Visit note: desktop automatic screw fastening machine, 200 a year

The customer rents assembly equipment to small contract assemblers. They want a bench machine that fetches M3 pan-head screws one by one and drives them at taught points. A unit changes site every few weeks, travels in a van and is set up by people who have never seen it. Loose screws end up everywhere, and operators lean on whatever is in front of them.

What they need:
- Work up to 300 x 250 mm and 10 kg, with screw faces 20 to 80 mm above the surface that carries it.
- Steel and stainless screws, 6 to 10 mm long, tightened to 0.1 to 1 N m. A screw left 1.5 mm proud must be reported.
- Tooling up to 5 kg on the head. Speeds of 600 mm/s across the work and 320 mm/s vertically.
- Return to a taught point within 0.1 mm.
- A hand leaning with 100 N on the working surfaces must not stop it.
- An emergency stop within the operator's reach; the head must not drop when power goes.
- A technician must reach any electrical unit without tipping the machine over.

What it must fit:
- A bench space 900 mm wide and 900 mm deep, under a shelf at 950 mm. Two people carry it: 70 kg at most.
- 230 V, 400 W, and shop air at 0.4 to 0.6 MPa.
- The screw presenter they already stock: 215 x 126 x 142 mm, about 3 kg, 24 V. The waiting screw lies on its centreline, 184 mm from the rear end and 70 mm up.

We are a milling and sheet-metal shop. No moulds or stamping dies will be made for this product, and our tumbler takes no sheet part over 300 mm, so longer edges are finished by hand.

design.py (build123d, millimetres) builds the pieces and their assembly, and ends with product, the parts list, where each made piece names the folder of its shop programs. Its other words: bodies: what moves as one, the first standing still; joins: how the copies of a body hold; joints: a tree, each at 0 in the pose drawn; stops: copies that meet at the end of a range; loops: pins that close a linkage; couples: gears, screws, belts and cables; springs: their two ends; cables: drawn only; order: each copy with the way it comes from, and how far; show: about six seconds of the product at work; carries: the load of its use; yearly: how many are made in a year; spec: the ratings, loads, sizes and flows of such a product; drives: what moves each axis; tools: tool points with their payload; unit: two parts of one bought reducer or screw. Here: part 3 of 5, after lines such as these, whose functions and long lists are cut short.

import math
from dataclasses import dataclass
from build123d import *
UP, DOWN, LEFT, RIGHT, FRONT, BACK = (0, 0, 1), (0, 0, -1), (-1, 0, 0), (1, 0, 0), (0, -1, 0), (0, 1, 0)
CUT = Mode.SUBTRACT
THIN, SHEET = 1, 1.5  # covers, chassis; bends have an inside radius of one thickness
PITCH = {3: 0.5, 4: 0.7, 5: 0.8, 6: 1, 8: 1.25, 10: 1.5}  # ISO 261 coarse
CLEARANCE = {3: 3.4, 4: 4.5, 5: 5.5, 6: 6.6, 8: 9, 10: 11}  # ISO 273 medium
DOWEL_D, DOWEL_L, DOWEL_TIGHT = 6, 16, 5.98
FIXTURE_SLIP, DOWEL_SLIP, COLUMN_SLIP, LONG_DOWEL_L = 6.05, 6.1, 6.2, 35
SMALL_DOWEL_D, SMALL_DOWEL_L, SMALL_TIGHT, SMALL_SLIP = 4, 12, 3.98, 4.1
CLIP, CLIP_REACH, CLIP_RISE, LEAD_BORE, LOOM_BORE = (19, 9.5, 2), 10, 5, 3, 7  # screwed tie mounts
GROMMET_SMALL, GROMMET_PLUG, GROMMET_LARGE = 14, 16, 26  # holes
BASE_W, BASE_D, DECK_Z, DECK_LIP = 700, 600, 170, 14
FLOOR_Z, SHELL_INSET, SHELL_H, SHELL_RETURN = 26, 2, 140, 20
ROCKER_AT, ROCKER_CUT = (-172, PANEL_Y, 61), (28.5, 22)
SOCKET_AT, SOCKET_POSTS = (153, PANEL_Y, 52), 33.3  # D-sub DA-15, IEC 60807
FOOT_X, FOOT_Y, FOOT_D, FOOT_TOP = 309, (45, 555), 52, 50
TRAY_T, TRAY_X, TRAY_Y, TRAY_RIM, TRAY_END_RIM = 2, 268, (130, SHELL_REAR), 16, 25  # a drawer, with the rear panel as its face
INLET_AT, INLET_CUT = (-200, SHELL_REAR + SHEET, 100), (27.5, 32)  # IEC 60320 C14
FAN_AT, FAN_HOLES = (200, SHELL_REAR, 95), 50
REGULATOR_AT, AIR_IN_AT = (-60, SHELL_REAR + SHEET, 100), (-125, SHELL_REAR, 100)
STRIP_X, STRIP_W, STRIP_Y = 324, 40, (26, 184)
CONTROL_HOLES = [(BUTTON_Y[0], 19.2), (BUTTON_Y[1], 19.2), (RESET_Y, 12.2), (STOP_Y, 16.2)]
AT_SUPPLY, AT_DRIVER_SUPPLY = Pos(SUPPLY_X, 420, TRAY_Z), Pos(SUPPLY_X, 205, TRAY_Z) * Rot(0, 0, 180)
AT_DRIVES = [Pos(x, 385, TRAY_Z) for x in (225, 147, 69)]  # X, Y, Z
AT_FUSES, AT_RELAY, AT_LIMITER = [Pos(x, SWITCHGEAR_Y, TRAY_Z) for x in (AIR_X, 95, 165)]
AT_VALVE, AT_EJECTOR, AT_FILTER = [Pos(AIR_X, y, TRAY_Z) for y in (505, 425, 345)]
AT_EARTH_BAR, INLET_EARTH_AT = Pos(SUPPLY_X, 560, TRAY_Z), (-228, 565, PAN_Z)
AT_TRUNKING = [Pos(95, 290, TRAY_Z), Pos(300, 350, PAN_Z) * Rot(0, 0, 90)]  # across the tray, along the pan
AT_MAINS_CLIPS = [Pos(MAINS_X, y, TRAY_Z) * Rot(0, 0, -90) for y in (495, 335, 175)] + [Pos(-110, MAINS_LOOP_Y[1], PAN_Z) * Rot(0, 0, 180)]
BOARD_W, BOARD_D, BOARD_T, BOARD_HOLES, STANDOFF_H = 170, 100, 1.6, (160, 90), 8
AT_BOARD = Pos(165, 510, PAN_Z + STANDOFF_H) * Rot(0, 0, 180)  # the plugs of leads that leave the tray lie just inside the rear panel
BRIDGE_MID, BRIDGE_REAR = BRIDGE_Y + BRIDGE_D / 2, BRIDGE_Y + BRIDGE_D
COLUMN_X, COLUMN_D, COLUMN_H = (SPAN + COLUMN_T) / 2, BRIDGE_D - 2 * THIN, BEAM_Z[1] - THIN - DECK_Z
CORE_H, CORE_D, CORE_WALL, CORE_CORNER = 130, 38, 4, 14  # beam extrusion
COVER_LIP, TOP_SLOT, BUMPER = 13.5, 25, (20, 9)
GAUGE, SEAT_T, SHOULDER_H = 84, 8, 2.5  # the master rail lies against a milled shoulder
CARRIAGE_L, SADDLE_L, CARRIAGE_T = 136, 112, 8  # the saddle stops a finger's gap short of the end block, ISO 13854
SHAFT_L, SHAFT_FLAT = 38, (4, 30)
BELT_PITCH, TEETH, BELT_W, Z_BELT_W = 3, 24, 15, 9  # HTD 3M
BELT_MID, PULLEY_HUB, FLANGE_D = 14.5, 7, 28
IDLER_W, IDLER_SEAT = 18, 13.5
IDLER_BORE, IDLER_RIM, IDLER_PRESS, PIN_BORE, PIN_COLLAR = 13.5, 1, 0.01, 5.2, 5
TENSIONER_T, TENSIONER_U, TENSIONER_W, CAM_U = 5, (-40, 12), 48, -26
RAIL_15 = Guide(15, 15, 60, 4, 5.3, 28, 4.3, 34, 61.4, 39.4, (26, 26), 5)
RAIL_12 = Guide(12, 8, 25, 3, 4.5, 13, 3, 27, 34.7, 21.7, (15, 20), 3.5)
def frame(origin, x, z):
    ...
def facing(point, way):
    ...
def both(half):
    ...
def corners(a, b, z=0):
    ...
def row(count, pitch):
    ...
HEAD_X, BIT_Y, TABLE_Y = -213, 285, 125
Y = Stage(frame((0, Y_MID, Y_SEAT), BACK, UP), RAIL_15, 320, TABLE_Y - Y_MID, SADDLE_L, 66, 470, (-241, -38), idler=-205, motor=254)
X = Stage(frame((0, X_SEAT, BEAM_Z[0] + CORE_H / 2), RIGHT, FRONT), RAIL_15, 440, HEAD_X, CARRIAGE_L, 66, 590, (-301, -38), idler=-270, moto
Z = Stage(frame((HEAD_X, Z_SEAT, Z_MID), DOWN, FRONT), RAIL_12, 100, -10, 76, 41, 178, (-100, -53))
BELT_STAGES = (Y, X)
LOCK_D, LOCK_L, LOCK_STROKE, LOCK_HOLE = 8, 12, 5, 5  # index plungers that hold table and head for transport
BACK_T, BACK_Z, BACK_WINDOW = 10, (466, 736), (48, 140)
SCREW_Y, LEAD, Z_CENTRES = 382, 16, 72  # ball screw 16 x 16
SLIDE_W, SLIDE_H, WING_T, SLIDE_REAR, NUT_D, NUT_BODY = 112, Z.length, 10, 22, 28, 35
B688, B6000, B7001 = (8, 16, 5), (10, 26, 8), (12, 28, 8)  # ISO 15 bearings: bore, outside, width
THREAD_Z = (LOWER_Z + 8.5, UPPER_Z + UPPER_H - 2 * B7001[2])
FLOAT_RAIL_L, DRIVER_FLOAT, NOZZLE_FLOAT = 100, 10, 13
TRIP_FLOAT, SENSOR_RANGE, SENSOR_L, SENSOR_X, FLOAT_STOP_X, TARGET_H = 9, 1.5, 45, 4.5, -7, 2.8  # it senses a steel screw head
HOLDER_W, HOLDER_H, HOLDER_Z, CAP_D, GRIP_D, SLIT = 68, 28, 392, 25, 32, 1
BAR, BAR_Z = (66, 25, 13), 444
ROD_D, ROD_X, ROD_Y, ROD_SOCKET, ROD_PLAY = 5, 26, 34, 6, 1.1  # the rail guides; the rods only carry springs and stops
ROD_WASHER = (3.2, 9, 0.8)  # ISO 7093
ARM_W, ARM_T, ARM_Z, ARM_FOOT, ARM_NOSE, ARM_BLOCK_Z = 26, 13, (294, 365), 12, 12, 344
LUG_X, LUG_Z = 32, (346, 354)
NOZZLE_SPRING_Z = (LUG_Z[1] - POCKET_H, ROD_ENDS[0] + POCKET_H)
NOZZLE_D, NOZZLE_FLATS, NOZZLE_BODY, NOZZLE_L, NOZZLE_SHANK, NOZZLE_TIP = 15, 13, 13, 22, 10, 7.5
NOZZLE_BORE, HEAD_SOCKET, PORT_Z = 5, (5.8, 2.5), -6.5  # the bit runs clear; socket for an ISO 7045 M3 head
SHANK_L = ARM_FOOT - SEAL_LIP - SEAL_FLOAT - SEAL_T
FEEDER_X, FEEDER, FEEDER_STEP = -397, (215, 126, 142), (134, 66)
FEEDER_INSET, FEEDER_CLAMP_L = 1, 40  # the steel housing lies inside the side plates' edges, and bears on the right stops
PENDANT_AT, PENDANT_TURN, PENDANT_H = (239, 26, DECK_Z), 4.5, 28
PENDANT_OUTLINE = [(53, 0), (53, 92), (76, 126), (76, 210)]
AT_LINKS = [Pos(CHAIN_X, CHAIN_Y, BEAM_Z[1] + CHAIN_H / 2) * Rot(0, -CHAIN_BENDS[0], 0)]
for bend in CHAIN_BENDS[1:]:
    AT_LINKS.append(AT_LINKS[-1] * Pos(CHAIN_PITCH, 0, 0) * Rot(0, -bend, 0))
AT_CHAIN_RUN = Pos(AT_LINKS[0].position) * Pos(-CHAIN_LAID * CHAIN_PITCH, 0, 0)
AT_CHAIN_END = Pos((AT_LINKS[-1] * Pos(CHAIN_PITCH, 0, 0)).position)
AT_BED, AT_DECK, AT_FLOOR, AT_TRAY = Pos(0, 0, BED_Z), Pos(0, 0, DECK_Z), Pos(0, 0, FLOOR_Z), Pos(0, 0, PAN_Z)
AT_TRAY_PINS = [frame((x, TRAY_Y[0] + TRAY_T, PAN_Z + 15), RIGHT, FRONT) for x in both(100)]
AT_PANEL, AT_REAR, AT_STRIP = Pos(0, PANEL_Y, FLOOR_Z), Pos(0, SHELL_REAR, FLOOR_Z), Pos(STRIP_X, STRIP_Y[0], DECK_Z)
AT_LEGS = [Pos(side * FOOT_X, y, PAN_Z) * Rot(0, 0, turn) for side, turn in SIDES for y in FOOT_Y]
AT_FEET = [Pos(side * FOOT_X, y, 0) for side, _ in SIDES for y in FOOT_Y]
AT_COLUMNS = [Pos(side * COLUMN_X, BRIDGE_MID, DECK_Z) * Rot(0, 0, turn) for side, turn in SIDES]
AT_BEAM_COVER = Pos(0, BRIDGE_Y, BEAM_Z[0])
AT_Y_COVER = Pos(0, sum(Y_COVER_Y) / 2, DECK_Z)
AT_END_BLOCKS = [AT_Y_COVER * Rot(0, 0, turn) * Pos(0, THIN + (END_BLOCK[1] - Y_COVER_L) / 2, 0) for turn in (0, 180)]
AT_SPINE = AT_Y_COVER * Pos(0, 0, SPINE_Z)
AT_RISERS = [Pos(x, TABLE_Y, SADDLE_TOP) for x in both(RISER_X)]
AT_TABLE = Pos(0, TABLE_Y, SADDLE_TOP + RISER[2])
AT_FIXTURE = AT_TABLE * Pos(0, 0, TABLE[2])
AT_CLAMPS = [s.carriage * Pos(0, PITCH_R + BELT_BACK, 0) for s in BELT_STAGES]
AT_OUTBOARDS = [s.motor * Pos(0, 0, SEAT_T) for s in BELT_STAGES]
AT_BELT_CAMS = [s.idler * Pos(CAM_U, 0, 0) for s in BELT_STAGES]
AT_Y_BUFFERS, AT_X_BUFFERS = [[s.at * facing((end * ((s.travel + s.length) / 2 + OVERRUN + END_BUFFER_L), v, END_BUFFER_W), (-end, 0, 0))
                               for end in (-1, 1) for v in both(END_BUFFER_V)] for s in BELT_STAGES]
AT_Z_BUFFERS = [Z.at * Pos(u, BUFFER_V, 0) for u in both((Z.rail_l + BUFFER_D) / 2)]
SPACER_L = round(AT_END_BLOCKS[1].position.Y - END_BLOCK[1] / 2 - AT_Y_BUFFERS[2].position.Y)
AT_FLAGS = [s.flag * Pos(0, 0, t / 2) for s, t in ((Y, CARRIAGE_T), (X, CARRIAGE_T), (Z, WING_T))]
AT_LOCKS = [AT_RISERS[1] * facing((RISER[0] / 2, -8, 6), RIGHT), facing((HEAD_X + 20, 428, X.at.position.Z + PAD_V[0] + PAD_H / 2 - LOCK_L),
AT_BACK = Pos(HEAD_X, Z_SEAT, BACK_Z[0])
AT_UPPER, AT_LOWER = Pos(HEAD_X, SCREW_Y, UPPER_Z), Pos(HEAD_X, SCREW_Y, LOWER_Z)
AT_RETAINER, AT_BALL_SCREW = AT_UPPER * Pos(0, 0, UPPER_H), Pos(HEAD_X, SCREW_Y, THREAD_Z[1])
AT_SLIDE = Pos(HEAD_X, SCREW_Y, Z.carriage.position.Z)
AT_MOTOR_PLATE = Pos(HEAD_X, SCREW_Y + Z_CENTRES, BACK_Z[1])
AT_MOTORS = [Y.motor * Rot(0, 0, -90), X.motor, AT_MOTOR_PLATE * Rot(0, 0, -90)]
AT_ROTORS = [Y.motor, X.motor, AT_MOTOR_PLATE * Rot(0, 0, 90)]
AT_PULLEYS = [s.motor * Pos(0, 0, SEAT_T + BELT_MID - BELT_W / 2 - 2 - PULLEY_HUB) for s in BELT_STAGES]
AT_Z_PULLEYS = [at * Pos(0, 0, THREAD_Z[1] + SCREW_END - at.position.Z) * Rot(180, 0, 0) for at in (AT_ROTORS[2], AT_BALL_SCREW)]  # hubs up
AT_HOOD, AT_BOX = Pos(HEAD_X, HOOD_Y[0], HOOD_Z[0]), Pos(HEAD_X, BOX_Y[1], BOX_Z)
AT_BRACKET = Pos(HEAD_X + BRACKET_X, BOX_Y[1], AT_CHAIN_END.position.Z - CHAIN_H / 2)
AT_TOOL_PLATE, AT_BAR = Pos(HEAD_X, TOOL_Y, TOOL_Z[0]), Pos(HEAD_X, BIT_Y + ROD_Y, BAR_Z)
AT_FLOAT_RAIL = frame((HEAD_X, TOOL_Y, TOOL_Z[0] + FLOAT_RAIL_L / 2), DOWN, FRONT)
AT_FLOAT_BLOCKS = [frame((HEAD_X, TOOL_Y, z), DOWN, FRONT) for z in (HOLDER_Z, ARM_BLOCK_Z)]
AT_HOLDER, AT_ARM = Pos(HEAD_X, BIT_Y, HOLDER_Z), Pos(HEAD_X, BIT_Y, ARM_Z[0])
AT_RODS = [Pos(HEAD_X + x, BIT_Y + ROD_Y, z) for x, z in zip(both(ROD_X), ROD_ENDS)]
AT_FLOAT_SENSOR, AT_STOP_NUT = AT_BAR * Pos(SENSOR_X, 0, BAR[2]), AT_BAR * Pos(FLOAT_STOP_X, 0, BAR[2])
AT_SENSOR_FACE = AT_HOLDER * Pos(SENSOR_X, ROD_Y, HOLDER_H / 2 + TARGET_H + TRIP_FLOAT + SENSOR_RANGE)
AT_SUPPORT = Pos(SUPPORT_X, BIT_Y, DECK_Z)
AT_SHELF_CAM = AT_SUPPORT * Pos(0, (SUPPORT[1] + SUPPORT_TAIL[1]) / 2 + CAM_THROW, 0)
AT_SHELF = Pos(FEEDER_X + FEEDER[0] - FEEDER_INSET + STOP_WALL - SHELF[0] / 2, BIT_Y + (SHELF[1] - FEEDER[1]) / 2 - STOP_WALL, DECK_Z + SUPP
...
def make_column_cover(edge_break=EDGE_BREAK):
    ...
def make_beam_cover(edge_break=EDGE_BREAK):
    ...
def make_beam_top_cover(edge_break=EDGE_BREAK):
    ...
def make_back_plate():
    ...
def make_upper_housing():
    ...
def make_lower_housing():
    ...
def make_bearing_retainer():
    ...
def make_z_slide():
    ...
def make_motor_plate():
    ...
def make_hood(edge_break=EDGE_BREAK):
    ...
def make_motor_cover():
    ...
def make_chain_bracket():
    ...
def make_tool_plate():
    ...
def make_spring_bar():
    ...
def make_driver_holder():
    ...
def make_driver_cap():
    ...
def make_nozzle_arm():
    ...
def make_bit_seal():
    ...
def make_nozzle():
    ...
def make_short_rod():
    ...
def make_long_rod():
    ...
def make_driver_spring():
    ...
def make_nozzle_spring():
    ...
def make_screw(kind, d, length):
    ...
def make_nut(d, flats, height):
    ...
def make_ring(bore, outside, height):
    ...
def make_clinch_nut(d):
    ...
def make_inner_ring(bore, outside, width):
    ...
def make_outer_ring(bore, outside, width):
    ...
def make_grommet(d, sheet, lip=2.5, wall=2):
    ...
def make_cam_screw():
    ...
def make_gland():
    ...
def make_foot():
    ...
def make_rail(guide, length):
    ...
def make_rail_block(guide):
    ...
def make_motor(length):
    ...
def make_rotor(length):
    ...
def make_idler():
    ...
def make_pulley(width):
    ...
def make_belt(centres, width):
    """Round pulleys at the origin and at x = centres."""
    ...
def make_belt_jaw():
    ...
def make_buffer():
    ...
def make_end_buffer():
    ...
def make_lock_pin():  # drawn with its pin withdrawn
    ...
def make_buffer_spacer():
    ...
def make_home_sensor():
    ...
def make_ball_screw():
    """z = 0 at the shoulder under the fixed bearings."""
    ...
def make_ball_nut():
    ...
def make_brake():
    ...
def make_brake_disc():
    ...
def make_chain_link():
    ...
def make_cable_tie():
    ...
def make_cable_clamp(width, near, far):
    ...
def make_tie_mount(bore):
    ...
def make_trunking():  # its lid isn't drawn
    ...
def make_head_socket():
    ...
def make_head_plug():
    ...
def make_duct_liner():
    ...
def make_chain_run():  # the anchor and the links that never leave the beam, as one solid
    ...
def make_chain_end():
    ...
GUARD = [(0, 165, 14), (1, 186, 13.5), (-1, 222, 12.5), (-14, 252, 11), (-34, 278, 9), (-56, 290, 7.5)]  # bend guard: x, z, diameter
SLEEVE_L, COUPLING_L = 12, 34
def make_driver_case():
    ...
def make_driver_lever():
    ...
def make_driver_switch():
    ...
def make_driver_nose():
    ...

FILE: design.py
def make_driver_guard():
    points = [Vector(x, 0, z) for x, z, _ in GUARD]
    ways = [Vector(UP), *[b - a for a, b in zip(points, points[2:])], Vector(-1, 0, 0.2)]
    with BuildPart() as guard:
        for point, way, (_, _, d) in zip(points, ways, GUARD):
            with BuildSketch(Plane(point, x_dir=BACK, z_dir=way)):
                Circle(d / 2)
        loft()
        boss(19, (160, 165))
    return guard.part


def make_driver_lead_sleeve():
    with BuildPart() as sleeve:
        boss(13, (0, SLEEVE_L))
        rounded(both(0.4), (0, 18), (0, SLEEVE_L), 2, Axis.X)  # its tag
        hole(5, (0, SLEEVE_L))
    return sleeve.part


def make_driver_coupling():
    with BuildPart() as coupling:
        turned([(2.5, 0), (3.2, 0), (4.5, 6), (4.5, COUPLING_L - 6), (3.2, COUPLING_L), (2.5, COUPLING_L)])
        with Locations((0, 0, COUPLING_L / 2)):
            Cylinder(5.2, 8)  # coupling ring
            with PolarLocations(5.4, 12):
                Cylinder(0.5, 8, mode=CUT)
        hole(5, (0, COUPLING_L))
    return coupling.part


def make_driver_spindle():
    """The chuck with its 4 mm round-shank PH1 bit."""
    tip = ARM_Z[0] - NOZZLE_L + 2 - HOLDER_Z
    with BuildPart() as spindle:
        turned([(0, tip), (0.5, tip), (2, tip + 3), (2, -54), (4, -54), (4, -36), (6.8, -36), (6.8, -30), (4, -30), (4, -21), (0, -21)])
        for x, y, _ in corners(4.8, 4.8):
            block((x - 2, x + 2), (y - 2, y + 2), (tip, tip + 6), CUT)
    return spindle.part


ELBOW_KNEE, ELBOW_WAY, ELBOW_REACH = (-8, 0, 0), (-1, 0, 1), 22


def make_elbow():
    with BuildPart() as elbow:
        boss(5, (-3.5, 0), way=LEFT)
        boss(8.5, (0, 8), way=LEFT)
        with Locations(ELBOW_KNEE):
            Sphere(5.4)
        boss(10.5, (0, 16), ELBOW_KNEE, ELBOW_WAY)
        hole(2.5, (-4, 8.5), way=LEFT)
        hole(6, (0, 16), ELBOW_KNEE, ELBOW_WAY)
    return elbow.part


def make_elbow_collar():
    with BuildPart() as collar:
        boss(10, (16, ELBOW_REACH - 2), ELBOW_KNEE, ELBOW_WAY)
        boss(13, (ELBOW_REACH - 2, ELBOW_REACH), ELBOW_KNEE, ELBOW_WAY)
        hole(6, (0, ELBOW_REACH), ELBOW_KNEE, ELBOW_WAY)
    return collar.part


def make_float_sensor():
    with BuildPart() as sensor:
        boss(5, (0, SENSOR_L))
    return sensor.part


# ---- Screw presenter: origin under the middle of its rear wall

HOPPER_X, LID_TAB_X, PICKUP_X = (53, 110), (63, 91), HEAD_X - FEEDER_X
FEEDER_SCREWS = [(24, 136), (121, 136), (126, 77), (159, 59), (208, 24), (168, 7), (24, 7), (6, 24)]
FEEDER_INSIDE = FEEDER[1] / 2 - 3


def feeder_outline(plane, inset):
    (length, _, height), (step_x, step_z) = FEEDER, FEEDER_STEP
    with BuildSketch(plane) as outline:
        Polygon((inset, 0), (length - inset, 0), (length - inset, step_z - inset), (step_x - inset, step_z - inset),
                (step_x - inset, height - inset), (inset, height - inset), align=None)
        fillet(outline.vertices().group_by(Axis.Y)[-1], 8 - inset)
        fillet(outline.vertices().group_by(Axis.X)[-1].sort_by(Axis.Y)[-1], 3)
    return outline.sketch


def make_feeder_housing():
    with BuildPart() as housing:
        extrude(feeder_outline(Plane.XZ, FEEDER_INSET), amount=FEEDER_INSIDE, both=True)
        with BuildSketch(Plane.XZ):  # the hopper, its floor falling toward the scoop
            Polygon((HOPPER_X[0], 25), (HOPPER_X[1], 52), (HOPPER_X[1], FEEDER[2]), (HOPPER_X[0], FEEDER[2]), align=None)
        extrude(amount=FEEDER_INSIDE - 2, both=True, mode=CUT)
        block(HOPPER_X, both(FEEDER_INSIDE), (FEEDER[2] - 3, FEEDER[2]), CUT)
        block((HOPPER_X[1], PICKUP_X - 26), both(5), (55, 80), CUT)  # the rail's gate
        block((FEEDER[0] - 4, FEEDER[0]), both(18), (30, 58), CUT)  # service recess in the nose
    return housing.part


def make_feeder_sides():
    with BuildPart() as sides:
        for y in (FEEDER_INSIDE, -FEEDER[1] / 2):
            extrude(feeder_outline(Plane.XZ.offset(y), 0), amount=3)
        block(LID_TAB_X, both(FEEDER[1]), (FEEDER[2] - 11, FEEDER[2]), CUT)
        for way in (FRONT, BACK):
            face = way[1] * FEEDER[1] / 2
            slots([frame((72, face, 74 + z), RIGHT, way) for z in row(9, 8)], 34, 2.5, (-0.8, 0))
            slots([frame((205, face, 54), UP, way)], 13, 4, (-2, 0))
    return sides.part


def make_feeder_lid():
    top = FEEDER[2] - 1
    with BuildPart() as lid:
        block(HOPPER_X, both(FEEDER_INSIDE), (top - 2, top))
        for side in (-1, 1):
            block(LID_TAB_X, (side * FEEDER_INSIDE, side * FEEDER[1] / 2), (top - 10, top))
    return lid.part


def make_feeder_works():
    """Scoop, rail, brush holder, head plate, separator disc and their brackets."""
    deck, rail_end = FEEDER_STEP[1] - 1, PICKUP_X - 26
    with BuildPart() as works:
        block((HOPPER_X[0], HOPPER_X[0] + 5), both(50), (30, 62))  # scoop
        block((HOPPER_X[0], rail_end), both(3), (55, deck + 3))  # rail
        block((HOPPER_X[0] + 6, rail_end), both(1.6), (58, deck + 3), CUT)
        boss(6, HOPPER_X, (0, 0, 116), RIGHT)  # brush shaft
        block((68, 106), both(5), (88, 121))
        block((112, 146), both(4), (deck + 6, deck + 8))  # head plate
        block((136, 146), both(28), (deck, deck + 24))  # its bridge
        block((136, 146), both(26), (deck + 8, deck + 22), CUT)
        block((136, 146), both(1.6), (deck, deck + 6), CUT)
        block((rail_end, FEEDER[0] - 5), both(34), (deck, deck + 3))  # separator plate
        hole(29, (deck + 1, deck + 3), (PICKUP_X - 12, 0, 0))
        boss(28, (deck + 1, deck + 3), (PICKUP_X - 12, 0, 0))
        with Locations((PICKUP_X - 12, 0, deck + 2)), PolarLocations(12.5, 3, 90, 270):
            Box(4, 3.2, 2, mode=CUT)
        boss(5.6, (deck + 3, deck + 5), (PICKUP_X, 0, 0))  # the waiting screw
        for side in (-1, 1):
            block((150, 172), (side * 36, side * 50), (deck, deck + 2))  # adjusting brackets
            block((150, 172), (side * 34, side * 36), (deck, deck + 17))
            for x in (155, 167):
                boss(5.5, (2, 5), (x, side * 44, deck))
                boss(5.5, (36, 39), (x, 0, deck + 12), (0, side, 0))
            boss(5.5, (24, 27), (141, side * 16, deck))
            boss(5.5, (3, 6), (186, side * 27, deck))
    return works.part


def make_feeder_fittings():
    """Brush, power rocker, and the light barrier at the outlet with its lead."""
    deck = FEEDER_STEP[1] + 2
    with BuildPart() as fittings:
        block((70, 104), both(2), (deck + 3, 88))
        rounded((15, 30), (5, 26), (FEEDER[2] - 1, FEEDER[2] + 4), 2)
        for side in (-1, 1):
            block((194, 209), (side * 14, side * 30), (deck, deck + 7))
        with BuildLine() as lead:
            FilletPolyline((205, -24, deck + 3), (FEEDER[0] + 3, -24, deck + 3), (FEEDER[0] + 3, -14, 36), (FEEDER[0] - 4, -14, 36), radius=4)
        with BuildSketch(Plane(lead.line @ 0, z_dir=RIGHT)):
            Circle(1.2)
        sweep()
    return fittings.part


def make_feeder_screws():
    heads = [frame((x, way[1] * FEEDER[1] / 2, z), RIGHT, way) for way in (FRONT, BACK) for x, z in FEEDER_SCREWS]
    heads += [frame((FEEDER_STEP[0] - FEEDER_INSET, y, z), BACK, RIGHT) for y in both(18) for z in (105, 125)]
    heads += [frame((FEEDER[0] - FEEDER_INSET, y, 50), BACK, RIGHT) for y in both(45)]
    with BuildPart() as screws:
        with Locations(*[at * Pos(0, 0, 0.75) for at in heads]):
            Cone(3, 2.2, 1.5)
        with Locations(*[at * Pos(0, 0, 1.5) for at in heads]):
            Box(3, 0.7, 2, mode=CUT)
            Box(0.7, 3, 2, mode=CUT)
    return screws.part


# ---- Teach pendant: origin under the middle of its cable end

SCREEN, KEYPAD = (both(68), (134, 200)), (both(43), (11, 112))


def make_pendant_case():
    x, y, z = PENDANT_SOCKET
    with BuildPart() as case:
        with BuildSketch() as outline:
            Polygon(*PENDANT_OUTLINE, *[(-a, b) for a, b in PENDANT_OUTLINE[::-1]], align=None)
            fillet(outline.vertices(), 10)
        extrude(amount=PENDANT_H)
        fillet(case.edges().group_by(Axis.Z)[0] + case.edges().group_by(Axis.Z)[-1], 4)
        for window in (SCREEN, KEYPAD):
            rounded(*window, (PENDANT_H - 1.5, PENDANT_H), 2, mode=CUT)
        rounded(both(56), (118, 122), (PENDANT_H - 1, PENDANT_H), 1.5, mode=CUT)
        block((x - 21, x + 21), (0, y), (0, z + 9), CUT)  # the socket's bay
        for side in both(SOCKET_POSTS / 2):
            boss(5, (0, 5), (x + side, y, z), FRONT)
            hole(3, (-2, 5), (x + side, y, z), FRONT)
        block((9, 37), (0, 12), (16, 19), CUT)  # card slot
        block((12, 30), (0, 10), (7, 11), CUT)  # USB socket
    return case.part


def make_pendant_screen():
    with BuildPart() as screen:
        rounded(*SCREEN, (PENDANT_H - 1.5, PENDANT_H - 0.5), 2)
    return screen.part


def make_pendant_keypad():
    with BuildPart() as keypad:
        rounded(*KEYPAD, (PENDANT_H - 1.5, PENDANT_H - 0.5), 2)
        with BuildSketch(Plane.XY.offset(PENDANT_H - 0.5)):
            with Locations((0, sum(KEYPAD[1]) / 2)), GridLocations(16, 13.5, 5, 7):
                RectangleRounded(13, 10, 1.5)
        extrude(amount=0.8)
    return keypad.part


def make_plug():
    """A moulded DA-15 plug; z = 0 on the panel."""
    with BuildPart() as plug:
        rounded(both(20), both(7.5), (5, 15), 3)
        with BuildSketch(Plane.XY.offset(15)):
            RectangleRounded(26, 15, 3)
        with BuildSketch(Plane.XY.offset(30)):
            RectangleRounded(15, 13, 4)
        loft()
        boss(10, (30, 40))
        rounded(both(13), both(4.6), (1, 5), 2)
        rounded(both(12.5), both(4.1), (1, 6), 2, mode=CUT)
        for x in both(SOCKET_POSTS / 2):
            hole(CLEARANCE[3], (5, 15), (x, 0, 0))
    return plug.part


def make_socket():
    with BuildPart() as socket:
        rounded(both(19.6), both(6.2), (-SHEET - 4, -SHEET), 1)
        rounded(both(12.3), both(3.9), (-14, 4.8), 2)
        for x in both(SOCKET_POSTS / 2):
            hole(3, (-6, 0), (x, 0, 0))
    return socket.part


def make_jack_post():
    with BuildPart() as post:
        hexagon(4.8, (0, 5))
        boss(3, (-6, 0))
        hole(3, (0.5, 5))
    return post.part


def make_jack_screw():
    with BuildPart() as screw:
        boss(3, (-13.5, 0))
        boss(6, (0, 10))
        block(both(0.4), both(3), (8.5, 10), CUT)
    return screw.part


# ---- Switches and electrics; z = 0 on the panel's face

def snap_body(size, depth):
    """A body that fills its cut-out, with a sprung barb at each side behind the sheet."""
    x, y = size[0] / 2 - 0.1, size[1] / 2 - 0.1
    rounded(both(x), both(y), (-depth, 0), 1)
    with BuildSketch(Plane.XZ) as barbs:
        Polygon((-x - 0.6, -SHEET), (-x, -SHEET - 5), (x, -SHEET - 5), (x + 0.6, -SHEET), align=None)
    extrude(barbs.sketch, amount=4, both=True)
    for side in (-1, 1):
        block((side * (x - 2), side * (x - 1)), both(y), (3 - depth, 0), CUT)


def make_rocker_body():
    with BuildPart() as body:
        snap_body(ROCKER_CUT, 17)
        rounded(both(15.5), both(12.5), (0, 2.2), 1)
        block(both(11.5), both(8.5), (0.5, 2.2), CUT)
        for x, y, _ in corners(10, 11):
            block((x - 0.4, x + 0.4), (y - 3.15, y + 3.15), (-26, -17))
    return body.part


def make_rocker_key():
    with BuildPart() as key:
        with BuildSketch(Plane.XZ):
            Polygon((-11.3, 0.5), (11.3, 0.5), (11.3, 6), (0, 3.6), (-11.3, 3), align=None)
        extrude(amount=8.3, both=True)
    return key.part


def make_inlet():
    with BuildPart() as inlet:
        snap_body(INLET_CUT, 24)
        rounded(both(13), both(15), (-45, -24), 3)  # mains filter
        rounded(both(15.5), both(18), (0, 3), 2)
        rounded(both(11), (-3, 13), (-14, 3), 3, mode=CUT)
        block(both(10), (-14, -7), (2, 3), CUT)  # fuse drawer
        for x, y in ((-7, 3), (0, 7), (7, 3)):
            block((x - 1, x + 1), (y - 2, y + 2), (-14, 0))
            block((x - 0.4, x + 0.4), both(3.15), (-53, -45))
    return inlet.part


def make_push_button(d):
    with BuildPart() as button:
        turned([(0, -30), (d / 2 - 1, -30), (d / 2 - 1, -16), (d / 2, -16), (d / 2, 0), (d / 2 + 1.5, 0), (d / 2 + 1.5, 1), (d / 2, 2),
                (d / 2 - 2, 2), (d / 2 - 2, 1), (d / 2 - 2.3, 1), (d / 2 - 2.3, 3), (0, 3)])
        for x in both(d / 4):
            block((x - 0.25, x + 0.25), both(1.4), (-37, -30))
    return button.part


def make_stop_body():
    with BuildPart() as body:
        boss(19, (0, 9))
        boss(16, (-14, 0))
        boss(15, (-28, -14))
        for x, y, _ in corners(7, 7):
            block((x - 0.25, x + 0.25), (y - 1.4, y + 1.4), (-34, -28))
    return body.part


def make_stop_head():
    with BuildPart() as head:
        boss(24, (12, 26))
        fillet(head.edges().group_by(Axis.Z)[-1], 6)
        boss(14, (9, 12))
    return head.part


def make_supply(width, length, holes):
    with BuildPart() as supply:
        block(both(width / 2), both(length / 2), (0, 30))
        block(both(width / 2 - 2), (-length / 2, 16 - length / 2), (18, 30), CUT)  # terminal step
        with Locations((0, 10, 30)), GridLocations(10, 40, 8, int(length // 55)):
            Box(4, 30, 2, mode=CUT)
        rounds([Pos(x, 8 - length / 2, 0) for x in row(9, 9.5)], 6, (18, 20))
        rounds([Pos(p) for p in corners(50, holes)], 4, (0, 6), CUT)
    return supply.part


def make_stepper_drive():
    with BuildPart() as drive:
        block(both(38), both(59), (0, 3))
        block((-28, 38), both(50), (3, 34))
        block((-38, -28), both(45), (3, 20))  # plug-in terminals
        with Locations((5, 0, 34)), GridLocations(8, 1, 7, 1):
            Box(3, 80, 4, mode=CUT)
        clear(AT_DRIVES[0], DRIVE_SCREWS)
    return drive.part


def unit_foot():
    rounded(both(UNIT_HOLES / 2 + 5), both(9), (0, 3), 3)
    clear(AT_RELAY, UNIT_SCREWS)


def terminal_rows(poles, z):
    """Two rows of terminals on top of a unit: where each pole goes in, and where it comes out."""
    return [[(x, y, z) for y in row(poles, 11)] for x in both(11)]


def switchgear(poles, height):
    unit_foot()
    rounded(both(16.5), both(5.5 * poles + 2), (0, height - 2), 2)
    rounds([Pos(p) for side in terminal_rows(poles, height) for p in side], 6, (-2, 0))


RELAY_SIZE, FUSES_SIZE, LIMITER_SIZE, EARTH_BAR_H = (6, 45), (5, 28), (3, 28), 12  # poles, height


def make_relay():
    with BuildPart() as relay:
        switchgear(*RELAY_SIZE)
    return relay.part


def make_fuse_block():
    with BuildPart() as fuses:
        switchgear(*FUSES_SIZE)
        for _, y, z in terminal_rows(*FUSES_SIZE)[0][:-1]:
            block(both(5.5), (y - 2, y + 2), (z - 2, z + 6))
    return fuses.part


def make_inrush_limiter():
    with BuildPart() as limiter:
        switchgear(*LIMITER_SIZE)
    return limiter.part


def make_earth_bar():
    with BuildPart() as bar:
        unit_foot()
        block(both(16.5), both(4), (0, EARTH_BAR_H - 2))
        rounds([Pos(x, 0, EARTH_BAR_H) for x in row(4, 8)], 6, (-2, 0))
    return bar.part


AIR_Z = 14  # height of the ports of valve, ejector and filter


def air_ports(length):
    boss(12, both(length / 2), (0, 0, AIR_Z), BACK)
    hole(4, both(length / 2), (0, 0, AIR_Z), BACK)


def make_valve():
    with BuildPart() as valve:
        unit_foot()
        block(both(11), both(18), (0, 27))
        rounded(both(11), both(14), (27, 56), 3)  # coil
        air_ports(60)
    return valve.part


def make_ejector():
    with BuildPart() as ejector:
        unit_foot()
        block(both(10), both(24), (0, 26))
        block(both(10), (-22, 0), (26, 44))  # vacuum switch
        boss(14, (26, 50), (0, 13, 0))  # silencer
        air_ports(70)
    return ejector.part


def make_vacuum_filter():
    with BuildPart() as bowl:
        unit_foot()
        block(both(8), both(6), (0, 8))
        boss(20, both(18), (0, 0, AIR_Z), BACK)
        air_ports(60)
    return bowl.part


def make_regulator():
    axis = (0, 28, 0)
    with BuildPart() as unit:
        block(both(30), (0, 2), (18, 40))  # bracket
        block(both(18), (0, 46), (18, 20))
        rounded(both(20), (8, 48), (-16, 18), 5)
        boss(28, (20, 50), axis)  # knob
        boss(32, (-66, -16), axis)  # bowl
        boss(9, (-78, -66), axis)  # drain
        boss(14, both(34), axis, RIGHT)  # push-in fittings
        hole(4, both(34), axis, RIGHT)
        boss(12, (48, 54), way=BACK)
        boss(40, (54, 72), way=BACK)  # gauge
        hole(36, (70, 72), way=BACK)
        clear(Pos(REGULATOR_AT), REGULATOR_SCREWS)
    return unit.part


def make_fan():
    with BuildPart() as fan:
        rounded(both(30), both(30), (-25, 0), 4)
        hole(57, (-25, 0))
        boss(30, (-24, 0))
        with Locations((0, 0, -1.5)), PolarLocations(22, 3):
            Box(16, 3, 3)
        with Locations((0, 0, -14)), PolarLocations(20, 7):
            Box(13, 1.2, 18, rotation=(40, 0, 0))
        rounds([Pos(p) for p in corners(FAN_HOLES, FAN_HOLES)], 4.3, (-25, 0), CUT)
    return fan.part


def make_controller_board():
    with BuildPart() as board:
        block(both(BOARD_W / 2), both(BOARD_D / 2), (0, BOARD_T))
        rounds([Pos(x, y, 0) for x, y in BOARD_POINTS], 3.2, (0, BOARD_T), CUT)
    return board.part


def placed(places, piece):
    return [at * piece for at in places]


def screws(kind, d, length):
    return placed([seat for s in Screws.patterns if (s.kind, s.d, s.length) == (kind, d, length) for seat in s.seats], make_screw(kind, d, length))


# ---- Places of the bought parts
AT_IDLER_BEARINGS = [s.idler * Pos(0, 0, TENSIONER_T + PIN_COLLAR + k * B688[2]) for s in BELT_STAGES for k in (0, 1)]
AT_OUTBOARD_BEARINGS = [at * Pos(0, 0, SHAFT_L - B688[2]) for at in AT_ROTORS[:2]]
AT_THRUST_BEARINGS = [AT_BALL_SCREW * Pos(0, 0, k * B7001[2]) for k in (0, 1)]
AT_TAIL_BEARING = Pos(HEAD_X, SCREW_Y, THREAD_Z[0] - B6000[2])
AT_Z_BELT = Pos(AT_Z_PULLEYS[1].position) * Pos(0, 0, -PULLEY_HUB - 2 - Z_BELT_W / 2) * Rot(0, 0, 90)
AT_ELBOW = AT_ARM * Pos(-NOZZLE_FLATS / 2, 0, PORT_Z)
AT_ROCKER, AT_INLET, AT_FAN = frame(ROCKER_AT, RIGHT, FRONT), frame(INLET_AT, RIGHT, BACK), frame(FAN_AT, RIGHT, BACK)
*AT_BUTTONS, AT_RESET, AT_STOP = [Pos(STRIP_X, y, DECK_Z + THIN) for y, _ in CONTROL_HOLES]
UNDER_DECK = Pos(0, 0, -2 * THIN) * Rot(180, 0, 0)
AT_TERMINALS = [at * Pos(0, 0, t) for at, t in zip(AT_STUDS, [SHEET] * 4 + [TRAY_T])]
AT_EARTH, AT_PANEL_EARTH, AT_REAR_EARTH, AT_SHELL_EARTH, AT_INLET_EARTH = AT_TERMINALS
AT_COUPLING = facing((-320, 303, 677), (-9, 8, 0))
GUARD_END, GUARD_WAY = (AT_HOLDER * Pos(GUARD[-1][0], 0, GUARD[-1][1])).position, Vector(-1, 0, 0.2).normalized()

if __name__ == "__main__":
    assembly = Compound(children=[
        AT_BED * make_bed(),  # Bed-1
        *placed(AT_LEGS, make_leg()),  # Leg
        AT_DECK * make_deck(),  # Deck-1
        AT_FLOOR * make_shell(),  # Shell-1
        AT_FLOOR * make_pan(),  # Pan-1
        AT_TRAY * make_tray(),  # Tray-1
        *placed(AT_TRAY_PINS, make_ring(0, 4, 12)),  # Tray pin
        AT_PANEL * make_front_panel(),  # Front panel-1
        AT_REAR * make_rear_panel(),  # Rear panel-1
        AT_STRIP * make_button_plate(),  # Button plate-1
        AT_SUPPORT * make_shelf_support(),  # Shelf support-1
        AT_SHELF * make_shelf(),  # Shelf-1
        *placed(AT_STOPS, make_corner_stop()),  # Corner stop
        *placed(AT_FEEDER_CLAMPS, make_shelf_clamp()),  # Shelf clamp
        *placed(AT_FEET, make_foot()),  # Foot
        *placed(AT_FEET, make_ring(0, FOOT_D - 2, 2)),  # Foot pad

        Y.at * make_y_bed(),  # Y bed-1
        *placed(Y.rails, make_rail(RAIL_15, Y.rail_l)),  # Y rail
        *placed(Y.blocks, make_rail_block(RAIL_15)),  # Y block
        AT_MOTORS[0] * make_motor(76),  # Y motor-1
        AT_ROTORS[0] * make_rotor(76),  # Y rotor-1
        Y.idler * Pos(0, 0, BELT_MID) * make_belt(Y.centres, BELT_W),  # Y belt-1
        Y.carriage * make_saddle(),  # Saddle-1
        *placed(AT_END_BLOCKS, make_end_block()),  # End block
        AT_SPINE * make_cover_spine(),  # Cover spine-1
        AT_Y_COVER * make_y_cover(),  # Y cover-1
        *placed(AT_RISERS, make_riser()),  # Riser
        AT_TABLE * make_table(),  # Table-1
        AT_FIXTURE * make_fixture(),  # Fixture-1
        *placed([at * Pos(0, 0, -DOWEL_L / 2) for at in AT_NEST_PINS], make_ring(0, 4, DOWEL_L)),  # Nest pin

        *placed(AT_PULLEYS, make_pulley(BELT_W)),  # Drive pulley
        *placed(AT_OUTBOARDS, make_pulley_bracket()),  # Pulley bracket
        *placed(AT_OUTBOARD_BEARINGS, make_inner_ring(*B688)),  # Pulley bearing inner ring
        *placed(AT_OUTBOARD_BEARINGS, make_outer_ring(*B688)),  # Pulley bearing outer ring
        *placed([*AT_BELT_CAMS, AT_SHELF_CAM * Rot(0, 0, 90)], make_cam_screw()),  # Cam screw
        *placed([s.idler for s in BELT_STAGES], make_tensioner()),  # Tensioner
        *placed([s.idler * Pos(0, 0, TENSIONER_T) for s in BELT_STAGES], make_idler_pin()),  # Idler pin
        *placed([s.idler * Pos(0, 0, BELT_MID - IDLER_W / 2) for s in BELT_STAGES], make_idler()),  # Idler
        *placed(AT_IDLER_BEARINGS, make_inner_ring(*B688)),  # Idler bearing inner ring
        *placed(AT_IDLER_BEARINGS, make_outer_ring(*B688)),  # Idler bearing outer ring
        *placed([at * Pos(0, 0, -1) for s in (*TENSIONER_SCREWS, *IDLER_SCREWS, SUPPORT_SCREWS, FLANK_SCREW) for at in s.seats], make_ring(5.3, 10, 1)),  # Washer M5
        *placed(AT_CLAMPS, make_belt_clamp()),  # Belt clamp
        *placed(AT_CLAMPS, make_belt_jaw()),  # Belt jaw
        *placed(AT_Y_BUFFERS + AT_X_BUFFERS, make_end_buffer()),  # End buffer
        *placed(AT_Y_BUFFERS[2:], make_buffer_spacer()),  # Buffer spacer
        *placed(AT_Z_BUFFERS, make_buffer()),  # Buffer
        *placed(AT_LOCKS, make_lock_pin()),  # Lock pin
        *placed([Y.sensor, X.sensor, Z.sensor], make_home_sensor()),  # Home sensor
        AT_FLAGS[0] * make_y_flag(),  # Y flag-1
        AT_FLAGS[1] * make_home_flag(),  # Home flag-1

        *placed(AT_COLUMNS[1:] + [Pos(-COLUMN_X, BRIDGE_MID, DECK_Z)], make_column()),  # Column
        *placed(AT_COLUMNS, make_column_cover()),  # Column cover
        X.at * make_beam_core(),  # Beam core-1
        *placed(X.rails, make_rail(RAIL_15, X.rail_l)),  # X rail
        *placed(X.blocks, make_rail_block(RAIL_15)),  # X block
        *placed(AT_MOTORS[1:], make_motor(56)),  # Motor
        *placed(AT_ROTORS[1:], make_rotor(56)),  # Rotor
        X.idler * Pos(0, 0, BELT_MID) * make_belt(X.centres, BELT_W),  # X belt-1
        X.carriage * make_carriage(),  # Carriage-1
        AT_BEAM_COVER * make_beam_cover(),  # Beam cover-1
        AT_BEAM_COVER * make_beam_top_cover(),  # Beam top cover-1
        AT_CHAIN_RUN * make_chain_run(),  # Chain run-1
        *placed(AT_LINKS, make_chain_link()),  # Chain link
        AT_CHAIN_END * make_chain_end(),  # Chain end-1

        AT_BACK * make_back_plate(),  # Back plate-1
        *placed(Z.rails, make_rail(RAIL_12, Z.rail_l)),  # Z rail
        *placed(Z.blocks, make_rail_block(RAIL_12)),  # Z block
        AT_UPPER * make_upper_housing(),  # Upper housing-1
        AT_LOWER * make_lower_housing(),  # Lower housing-1
        AT_RETAINER * make_bearing_retainer(),  # Bearing retainer-1
        *placed(AT_THRUST_BEARINGS, make_inner_ring(*B7001)),  # Fixed bearing inner ring
        *placed(AT_THRUST_BEARINGS, make_outer_ring(*B7001)),  # Fixed bearing outer ring
        AT_TAIL_BEARING * make_inner_ring(*B6000),  # Tail bearing inner ring-1
        AT_TAIL_BEARING * make_outer_ring(*B6000),  # Tail bearing outer ring-1
        AT_BALL_SCREW * make_ball_screw(),  # Ball screw-1
        AT_SLIDE * Pos(0, 0, SLIDE_H / 2) * make_ball_nut(),  # Ball nut-1
        AT_RETAINER * make_nut(12, 17, 7),  # Bearing lock nut-1
        AT_LOWER * make_brake(),  # Brake-1
        AT_LOWER * make_brake_disc(),  # Brake disc-1
        AT_SLIDE * make_z_slide(),  # Z slide-1
        AT_FLAGS[2] * make_z_flag(),  # Z flag-1
        AT_MOTOR_PLATE * make_motor_plate(),  # Motor plate-1
        *placed(AT_Z_PULLEYS, make_pulley(Z_BELT_W)),  # Z pulley
        AT_Z_BELT * make_belt(Z_CENTRES, Z_BELT_W),  # Z belt-1
        AT_HOOD * make_hood(),  # Hood-1
        AT_BOX * make_motor_cover(),  # Motor cover-1
        AT_BRACKET * make_chain_bracket(),  # Chain bracket-1

        AT_TOOL_PLATE * make_tool_plate(),  # Tool plate-1
        AT_FLOAT_RAIL * make_rail(RAIL_12, FLOAT_RAIL_L),  # Float rail-1
        *placed(AT_FLOAT_BLOCKS, make_rail_block(RAIL_12)),  # Float block
        AT_BAR * make_spring_bar(),  # Spring bar-1
        AT_RODS[0] * make_short_rod(),  # Short rod-1
        AT_RODS[1] * make_long_rod(),  # Long rod-1
        *placed([at * Pos(0, 0, -ROD_WASHER[2]) for at in AT_RODS], make_ring(*ROD_WASHER)),  # Washer M3
        *placed([AT_HOLDER * Pos(x, ROD_Y, HOLDER_H / 2) for x in both(ROD_X)], make_driver_spring()),  # Driver spring
        AT_RODS[1] * Pos(0, 0, NOZZLE_SPRING_Z[0] - LUG_Z[0]) * make_nozzle_spring(),  # Nozzle spring-1
        AT_SENSOR_FACE * make_float_sensor(),  # Float sensor-1
        *placed([AT_FLOAT_SENSOR, AT_FLOAT_SENSOR * Pos(0, 0, -BAR[2] - 2.7)], make_nut(5, 8, 2.7)),  # Sensor nut
        AT_HOLDER * make_driver_holder(),  # Driver holder-1
        AT_HOLDER * make_driver_cap(),  # Driver cap-1
        AT_HOLDER * make_driver_case(),  # Driver case-1
        AT_HOLDER * make_driver_lever(),  # Driver lever-1
        AT_HOLDER * make_driver_switch(),  # Driver switch-1
        AT_HOLDER * make_driver_nose(),  # Driver nose-1
        AT_HOLDER * make_driver_guard(),  # Driver bend guard-1
        AT_HOLDER * make_driver_spindle(),  # Driver spindle-1
        frame(GUARD_END, BACK, GUARD_WAY) * make_driver_lead_sleeve(),  # Driver lead sleeve-1
        AT_COUPLING * make_driver_coupling(),  # Driver coupling-1
        AT_ARM * make_nozzle_arm(),  # Nozzle arm-1
        AT_ARM * make_nozzle(),  # Nozzle-1
        AT_ARM * Pos(0, 0, SHANK_L) * make_bit_seal(),  # Bit seal-1
        AT_ELBOW * make_elbow(),  # Elbow-1
        AT_ELBOW * make_elbow_collar(),  # Elbow collar-1

        AT_FEEDER * make_feeder_housing(),  # Presenter housing-1
        AT_FEEDER * make_feeder_sides(),  # Presenter side plates-1
        AT_FEEDER * make_feeder_lid(),  # Presenter lid-1
        AT_FEEDER * make_feeder_works(),  # Presenter works-1

        AT_FEEDER * make_feeder_fittings(),  # Presenter fittings-1
        AT_FEEDER * make_feeder_screws(),  # Presenter plate heads-1
        AT_PENDANT * make_pendant_case(),  # Pendant case-1
        AT_PENDANT * make_pendant_screen(),  # Pendant screen-1
        AT_PENDANT * make_pendant_keypad(),  # Pendant keypad-1
        *placed(AT_PLUGS, make_plug()),  # Pendant plug
        AT_SOCKET * make_socket(),  # Pendant socket-1
        *placed([AT_SOCKET * Pos(x, 0, 0) for x in both(SOCKET_POSTS / 2)], make_jack_post()),  # Jack post
        *placed([at * Pos(x, 0, 15) for at in AT_PLUGS for x in both(SOCKET_POSTS / 2)], make_jack_screw()),  # Jack screw

        AT_ROCKER * make_rocker_body(),  # Mains switch-1
        AT_ROCKER * make_rocker_key(),  # Mains switch rocker-1
        AT_INLET * make_inlet(),  # Mains inlet-1
        *placed(AT_BUTTONS, make_push_button(19)),  # Start button
        *placed([at * UNDER_DECK for at in AT_BUTTONS], make_nut(19, 22, 3)),  # Start button nut
        AT_RESET * make_push_button(12),  # Reset button-1
        AT_RESET * UNDER_DECK * make_nut(12, 14, 3),  # Reset button nut-1
        AT_STOP * make_stop_body(),  # Emergency stop-1
        AT_STOP * make_stop_head(),  # Emergency stop head-1
        AT_STOP * UNDER_DECK * make_nut(16, 19, 4),  # Emergency stop nut-1
        AT_SUPPLY * make_supply(115, 215, 150),  # Power supply-1
        AT_DRIVER_SUPPLY * make_supply(97, 130, 80),  # Driver supply-1
        *placed(AT_DRIVES, make_stepper_drive()),  # Stepper drive
        AT_RELAY * make_relay(),  # Stop relay-1
        AT_FUSES * make_fuse_block(),  # Fuse block-1
        AT_LIMITER * make_inrush_limiter(),  # Inrush limiter-1
        AT_EARTH_BAR * make_earth_bar(),  # Earth bar-1
        *placed(AT_TRUNKING, make_trunking()),  # Wire duct
        AT_VALVE * make_valve(),  # Air valve-1
        AT_EJECTOR * make_ejector(),  # Ejector-1
        AT_FILTER * make_vacuum_filter(),  # Vacuum filter-1
        Pos(REGULATOR_AT) * make_regulator(),  # Regulator-1
        AT_FAN * make_fan(),  # Fan-1
        AT_BOARD * make_controller_board(),  # Controller board-1
        *placed([AT_BOARD * Pos(x, y, -STANDOFF_H) for x, y in BOARD_POINTS], make_ring(3, 4.2, STANDOFF_H)),  # Standoff
        *placed(AT_STUDS, make_ring(0, 4, 12)),  # Earth stud
        *placed([*AT_TERMINALS, AT_BED_EARTH], make_ring(4.3, 12, 0.8)),  # Earth terminal
        AT_LARGE_GROMMET * make_grommet(GROMMET_LARGE, THIN),  # Large grommet-1
        AT_BOX_SOCKETS[0] * make_head_socket(),  # Motor socket-1
        AT_BOX_SOCKETS[0] * make_head_plug(),  # Motor plug-1
        AT_BOX_SOCKETS[1] * make_head_socket(),  # Signal socket-1
        AT_BOX_SOCKETS[1] * make_head_plug(),  # Signal plug-1
        *placed(AT_BOX_SOCKETS, make_nut(12, 14, 3)),  # Socket nut
        X.sensor * Pos(0, 0, -CORE_D) * make_grommet(GROMMET_PLUG, CORE_WALL, 0.7),  # Beam grommet-1
        AT_HEAD_HOLE * Pos(0, 0, -BACK_T) * make_grommet(GROMMET_PLUG, BACK_T, 0.7),  # Head grommet-1
        AT_AIR_GROMMET * make_grommet(GROMMET_SMALL, SHEET),  # Small grommet-1
        AT_GLAND * make_gland(),  # Cable gland-1
        AT_GLAND * Pos(0, 0, -SHEET - 5) * make_nut(16, 22, 5),  # Gland nut-1
        *placed(AT_DUCTS, make_duct_liner()),  # Duct grommet
        *placed(AT_TIES, make_cable_tie()),  # Cable tie
        AT_CABLE_CLAMP * make_cable_clamp(10, 5, 23),  # Cable clamp-1
        *placed(AT_LEAD_CLIPS, make_tie_mount(LEAD_BORE)),  # Lead clip
        *placed([*AT_MAINS_CLIPS, AT_HEAD_CLIP, AT_TUBE_CLIP], make_tie_mount(LOOM_BORE)),  # Loom clip
        *placed(AT_COVER_PADS, make_ring(0, *BUMPER)),  # Cover pad

        *placed([at * Pos(0, 0, -DOWEL_L / 2) for at in COLUMN_DOWELS + FIXTURE_DOWELS + HEAD_DOWELS + Y_BED_DOWELS], make_ring(0, DOWEL_D, DOWEL_L)),  # Dowel
        *placed([at * Pos(0, 0, 1 - CARRIAGE_T) for at in TABLE_DOWELS], make_ring(0, DOWEL_D, LONG_DOWEL_L)),  # Long dowel
        *placed([at * Pos(0, 0, -SMALL_DOWEL_L / 2) for at in CLAMP_DOWELS + CORE_DOWELS], make_ring(0, SMALL_DOWEL_D, SMALL_DOWEL_L)),  # Small dowel
        *placed([at * Pos(0, 0, FLOOR_Z - 8.4) for at in AT_FEET], make_nut(10, 16, 8.4)),  # Nut M10
        *placed([AT_STOP_NUT, *placed(AT_TERMINALS, Pos(0, 0, 0.8)), *FAN_SCREWS.nuts(25)], make_nut(4, 7, 3.2)),  # Nut M4
        *placed([at for at, _ in CLINCH_M3], make_clinch_nut(3)),  # Clinch nut M3
        *placed([at for at, _ in CLINCH_M4], make_clinch_nut(4)),  # Clinch nut M4
        *screws("Button", 3, 6),  # Button screw M3x6
        *screws("Button", 3, 8),  # Button screw M3x8
        *screws("Button", 4, 6),  # Button screw M4x6
        *screws("Button", 4, 8),  # Button screw M4x8
        *screws("Button", 4, 10),  # Button screw M4x10
        *screws("Button", 4, 12),  # Button screw M4x12
        *screws("Button", 5, 10),  # Button screw M5x10
        *screws("Cap", 3, 10),  # Cap screw M3x10
        *screws("Cap", 3, 12),  # Cap screw M3x12
        *screws("Cap", 3, 16),  # Cap screw M3x16
        *screws("Cap", 3, 30),  # Cap screw M3x30
        *screws("Cap", 4, 8),  # Cap screw M4x8
        *screws("Cap", 4, 12),  # Cap screw M4x12
        *screws("Cap", 4, 16),  # Cap screw M4x16
        *screws("Cap", 4, 20),  # Cap screw M4x20
        *screws("Cap", 4, 30),  # Cap screw M4x30
        *screws("Cap", 4, 35),  # Cap screw M4x35
        *screws("Cap", 5, 12),  # Cap screw M5x12
        *screws("Cap", 5, 16),  # Cap screw M5x16
        *screws("Cap", 5, 20),  # Cap screw M5x20
        *screws("Cap", 5, 30),  # Cap screw M5x30
        *screws("Cap", 5, 50),  # Cap screw M5x50
        *screws("Cap", 6, 16),  # Cap screw M6x16
        *screws("Cap", 6, 30),  # Cap screw M6x30
        *screws("Cap", 8, 30),  # Cap screw M8x30
        *screws("Hexagon", 4, 8),  # Hexagon screw M4x8
        *screws("Hexagon", 4, 45),  # Hexagon screw M4x45
        *screws("Panel", 4, 8),  # Panel screw M4x8
        *screws("Set", 3, 16),  # Set screw M3x16
        *screws("Set", 4, 5),  # Set screw M4x5
        *screws("Set", 4, 8),  # Set screw M4x8
        *screws("Set", 5, 12),  # Set screw M5x12
    ])


# ---- Parts list

def spot(at, *point):
    return [round(v, 3) for v in (at * Pos(*point)).position] if point else [round(v, 3) for v in at.position]


def way(at, direction=UP):
    return [round(v, 6) + 0.0 for v in (at * Pos(direction)).position - at.position]


def copies(piece, *numbers):
    return [f"{piece}-{n}" for n in numbers]


def ones(*pieces):
    return [f"{piece}-1" for piece in pieces]


def made(material, finish, *names):
    return {name: {"folder": name.lower().replace(" ", "_"), "material": material, "finish": finish} for name in names}


def bought(name, material, finish, grams, threads=None, **more):
    return {"bought": name, "material": material, "finish": finish, "grams": grams, **({"threads": threads} if threads else {}), **more}


def thread(male, d, span, points=((0, 0),), pitch=None):
    return [{"male": male, "d": d, "pitch": pitch or PITCH[d], "from": [p[0], p[1], span[0]], "to": [p[0], p[1], span[1]]} for p in points]


def guideway(name, guide, length, rail_grams, block_grams):
    unit = f"profile rail {guide.width} with two carriages, {length} long"
    holes = thread(False, guide.screw, (guide.top, guide.top - guide.deep), corners(*guide.holes))
    return {f"{name} rail": bought(unit, "bearing steel", "ground steel", rail_grams), f"{name} block": bought(unit, "bearing steel", "ground steel", block_grams, holes)}


ALUMINIUM, GOLD, WHITE = "aluminium 6061-T6", "#e6c92e anodised aluminium", "#e4e5e9 paint"
LONG_MOTOR, MOTOR = "NEMA stepper motor 23, 56 x 76, D shaft 8 x 38, 1.9 N m, 2.8 A", "NEMA stepper motor 23, 56 x 56, D shaft 8 x 38, 1.2 N m, 2.8 A"
BALL_SCREW, BRAKE = "ball screw and nut 16 x 16, thread 210 long, ends machined to order", "spring-applied brake 0.5 N m, 24 V 6 W, bore 6, 46 x 25"
FIXED_BEARING, CHAIN = "angular contact ball bearing 7001, 12 x 28 x 8, sealed", "cable drag chain 14 x 30, pitch 30, 20 links and two strain-relief end brackets"
DRIVER = "inline electric screwdriver, DC gear motor 24 V 60 W, 1000 rpm, shut-off clutch 0.1 to 1 N m, with 4 mm PH1 bit and lead"
FEEDER_UNIT, PENDANT = "automatic screw presenter for robot pickup, M3 rail, 24 V 8 W", "teach pendant with LCD and membrane keys, RS-232, 24 V 3 W"
ELBOW, FOOT = "push-in elbow 45 degrees, M5, 6 mm tube", "levelling foot M10 x 35, steel base 52, rubber pad, 350 kg"
ROCKER, STOP = "snap-in mains switch with lit rocker, 2-pole 16 A 230 V, for a 28.5 x 22 cut-out", "emergency stop button 16 mm, 24 mm head, twist release, 2 NC, 3 A"
HEAD_PLUGS = (("Motor", "4 pins, 5 A"), ("Signal", "6 pins, 3 A"))

PIECES = {
    **made(ALUMINIUM, "aluminium", "Bed", "Leg", "Saddle", "End block", "Riser", "Pulley bracket", "Belt clamp", "Carriage", "Back plate",
           "Upper housing", "Lower housing", "Z slide", "Motor plate", "Nozzle arm", "Shelf clamp"),
    **made(ALUMINIUM, GOLD, "Column", "Table", "Shelf support", "Tool plate", "Spring bar", "Driver holder", "Driver cap"),
    **made("aluminium 6063-T6", "aluminium", "Y bed", "Beam core"),
    **made("steel DC01", WHITE, "Shell", "Rear panel", "Column cover", "Beam cover", "Beam top cover", "Hood", "Motor cover", "Chain bracket"),
    **made("steel DC01", "#22389c paint", "Front panel"),
    **made("steel DC01", "#6f9fe0 paint", "Button plate"),
    **made("galvanised steel DX51D", "zinc steel", "Pan"),
    **made("mild steel S235", "zinc steel", "Tensioner", "Bearing retainer", "Cover spine"),
    **made("stainless steel 304", "stainless steel", "Deck", "Y cover", "Home flag", "Y flag", "Z flag"),
    **made("stainless steel 303", "stainless steel", "Idler pin", "Short rod", "Long rod", "Nozzle"),
    **made("spring steel", "blackened steel", "Driver spring", "Nozzle spring"),
    **made("phenolic laminate", "#c0621f plastic", "Fixture"),
    **made("phenolic laminate", "#9a4a22 plastic", "Shelf", "Corner stop"),
    **made("FR4", "green plastic", "Controller board"),
    **made("aluminium 5052-H32", "aluminium", "Tray"), **made("PTFE", "white plastic", "Bit seal"),
    **guideway("Y", RAIL_15, Y.rail_l, 680, 180), **guideway("X", RAIL_15, X.rail_l, 855, 180),
    **guideway("Z", RAIL_12, Z.rail_l, 116, 34), **guideway("Float", RAIL_12, FLOAT_RAIL_L, 65, 34),
    "Y motor": bought(LONG_MOTOR, "laminated steel", "black paint", 790), "Y rotor": bought(LONG_MOTOR, "steel", "ground steel", 260),
    "Motor": bought(MOTOR, "laminated steel", "black paint", 530), "Rotor": bought(MOTOR, "steel", "ground steel", 170),
    **{f"{name} belt": bought(f"timing belt HTD 3M, {width} wide, urethane with steel cords, endless, {2 * centres + TEETH * BELT_PITCH} long", "rubber", "black rubber", grams, flexible=True)
       for name, centres, width, grams in (("Y", Y.centres, BELT_W, 39), ("X", X.centres, BELT_W, 46), ("Z", Z_CENTRES, Z_BELT_W, 5))},
    **{name: bought(f"timing pulley HTD 3M, {TEETH} teeth, {width} mm belt, bore 8", "aluminium 6061", "aluminium", grams,
                    [{"male": False, "d": 4, "pitch": PITCH[4], "from": [9 * x, 9 * y, PULLEY_HUB / 2], "to": [3.5 * x, 3.5 * y, PULLEY_HUB / 2]} for x, y, _ in (RIGHT, BACK)])
       for name, width, grams in (("Drive pulley", BELT_W, 21), ("Z pulley", Z_BELT_W, 16))},
    "Belt jaw": bought("toothed clamp plate for HTD 3M belt, 15 wide", "aluminium 6061", "aluminium", 8),
    "Idler": bought(f"toothed idler pulley HTD 3M, {TEETH} teeth, {BELT_W} mm belt, bored for two 688 bearings", "aluminium 6061", "aluminium", 10),
    "Idler bearing inner ring": {"bought": "BEARING 688"}, "Idler bearing outer ring": {"bought": "BEARING 688"},
    "Pulley bearing inner ring": {"bought": "BEARING 688"}, "Pulley bearing outer ring": {"bought": "BEARING 688"},
    "Cam screw": bought("eccentric adjusting screw M6 x 8, head 14, throw 2", "steel", "blackened steel", 7, thread(True, 6, (0, -SEAT_T))),
    "End buffer": bought("urethane buffer 15 x 25, 80 Shore A, stud M5 x 8", "steel and urethane", "black rubber", 8, thread(True, 5, (0, -8))),
    "Buffer spacer": bought(f"male-female hexagon standoff M5 x {SPACER_L} + 8, 10 across flats", "steel", "zinc steel", 34,
                            thread(False, 5, (0, -10)) + thread(True, 5, (-SPACER_L, -SPACER_L - 8))),
    "Tail bearing inner ring": {"bought": "BEARING 6000"}, "Tail bearing outer ring": {"bought": "BEARING 6000"},
    "Fixed bearing inner ring": bought(FIXED_BEARING, "bearing steel", "ground steel", 7),
    "Fixed bearing outer ring": bought(FIXED_BEARING, "bearing steel", "ground steel", 15),
    "Ball screw": bought(BALL_SCREW, "hardened steel", "ground steel", 340, thread(True, 12, (15, 26), pitch=1)),
    "Ball nut": bought(BALL_SCREW, "bearing steel", "ground steel", 190),
    "Bearing lock nut": bought("self-locking bearing nut M12 x 1, 17 across flats", "steel", "blackened steel", 8, thread(False, 12, (0, 7), pitch=1)),
    "Brake": bought(BRAKE, "steel", "blackened steel", 200), "Brake disc": bought(BRAKE, "steel", "steel", 20),
    "Buffer": bought("stop pin, steel core 12 in a urethane sleeve 20 x 20, stud M6 x 8", "steel and urethane", "black rubber", 23, thread(True, 6, (0, -SEAT_T))),
    "Lock pin": bought("index plunger M8 x 12, pin 4, stroke 5, held back by a quarter turn", "steel", "zinc steel", 30, thread(True, LOCK_D, (0, -LOCK_L))),
    "Home sensor": bought("slotted optical sensor, 5 mm gap, NPN, 24 V 15 mA, with lead", "PBT", "black plastic", 5),
    "Float sensor": bought("inductive proximity sensor M5 x 0.5, 1.5 mm range on steel, NPN normally closed, 24 V 10 mA, with high-flex lead", "stainless steel", "stainless steel", 8,
                           thread(True, 5, (0, SENSOR_L), pitch=0.5)),
    "Sensor nut": {"bought": "ISO4035 M5x0.5"},
    **{name: bought(CHAIN, "PA6-GF30", "black plastic", grams) for name, grams in (("Chain run", 70), ("Chain link", 10), ("Chain end", 9))},
    "Driver case": bought(DRIVER, "ABS", "#f0a030 plastic", 380), "Driver lever": bought(DRIVER, "ABS", "black plastic", 6),
    "Driver switch": bought(DRIVER, "ABS", "red plastic", 2), "Driver nose": bought(DRIVER, "steel", "black plastic", 70),
    "Driver bend guard": bought(DRIVER, "PVC", "black rubber", 20), "Driver spindle": bought(DRIVER, "hardened tool steel", "steel", 25),
    "Driver lead sleeve": bought(DRIVER, "PVC", "#5cc8ee plastic", 1.9),
    "Driver coupling": bought("inline cable connector M8, 4 pins, 4 A, plug and socket mated", "brass", "chrome", 10),
    "Elbow": bought(ELBOW, "brass", "black plastic", 6, [{"male": True, "d": 5, "pitch": PITCH[5], "from": [0, 0, 0], "to": [3.5, 0, 0]}]),
    "Elbow collar": bought(ELBOW, "acetal", "#2c3590 plastic", 1),
    "Presenter housing": bought(FEEDER_UNIT, "steel", "#cfcfcd paint", 2200), "Presenter side plates": bought(FEEDER_UNIT, "ABS", "#1f1e24 plastic", 170),
    "Presenter lid": bought(FEEDER_UNIT, "acrylic", "clear", 20), "Presenter works": bought(FEEDER_UNIT, "stainless steel", "stainless steel", 400),
    "Presenter fittings": bought(FEEDER_UNIT, "PA6", "black plastic", 15), "Presenter plate heads": bought(FEEDER_UNIT, "steel", "chrome", 4),
    "Pendant case": bought(PENDANT, "ABS", "#f1eeee plastic", 360, [{"male": False, "d": 3, "pitch": PITCH[3], "from": [PENDANT_SOCKET[0] + x, 0, PENDANT_SOCKET[2]],
                                                                     "to": [PENDANT_SOCKET[0] + x, 7, PENDANT_SOCKET[2]]} for x in both(SOCKET_POSTS / 2)]),
    "Pendant screen": bought(PENDANT, "glass", "#8d9094 plastic", 90), "Pendant keypad": bought(PENDANT, "PET", "#c3dcf4 plastic", 15),
    "Pendant plug": bought("moulded D-sub DA-15 plug of the pendant lead", "PVC", "#d8d4c2 plastic", 20),
    "Pendant socket": bought("D-sub DA-15 panel socket with M3 inserts, 5 A", "steel", "zinc steel", 9, thread(False, 3, (-SHEET, -SHEET - 4), [(x, 0) for x in both(SOCKET_POSTS / 2)])),
    "Jack post": bought("D-sub jack post M3", "brass", "chrome", 1, thread(True, 3, (0, -6)) + thread(False, 3, (5, 0.5))),
    "Jack screw": bought("D-sub thumb screw M3", "brass", "chrome", 3, thread(True, 3, (-8, -13.5))),
    "Foot": bought(FOOT, "steel", "chrome", 110, thread(True, 10, (16, FOOT_TOP))), "Foot pad": bought(FOOT, "rubber", "black rubber", 5),
    "Mains switch": bought(ROCKER, "PA6", "black plastic", 11), "Mains switch rocker": bought(ROCKER, "PC", "#a01818 plastic", 2),
    "Mains inlet": bought("IEC appliance inlet C14 with 4 A fuse and mains filter, snap-in, 250 V", "PA6", "black plastic", 55),
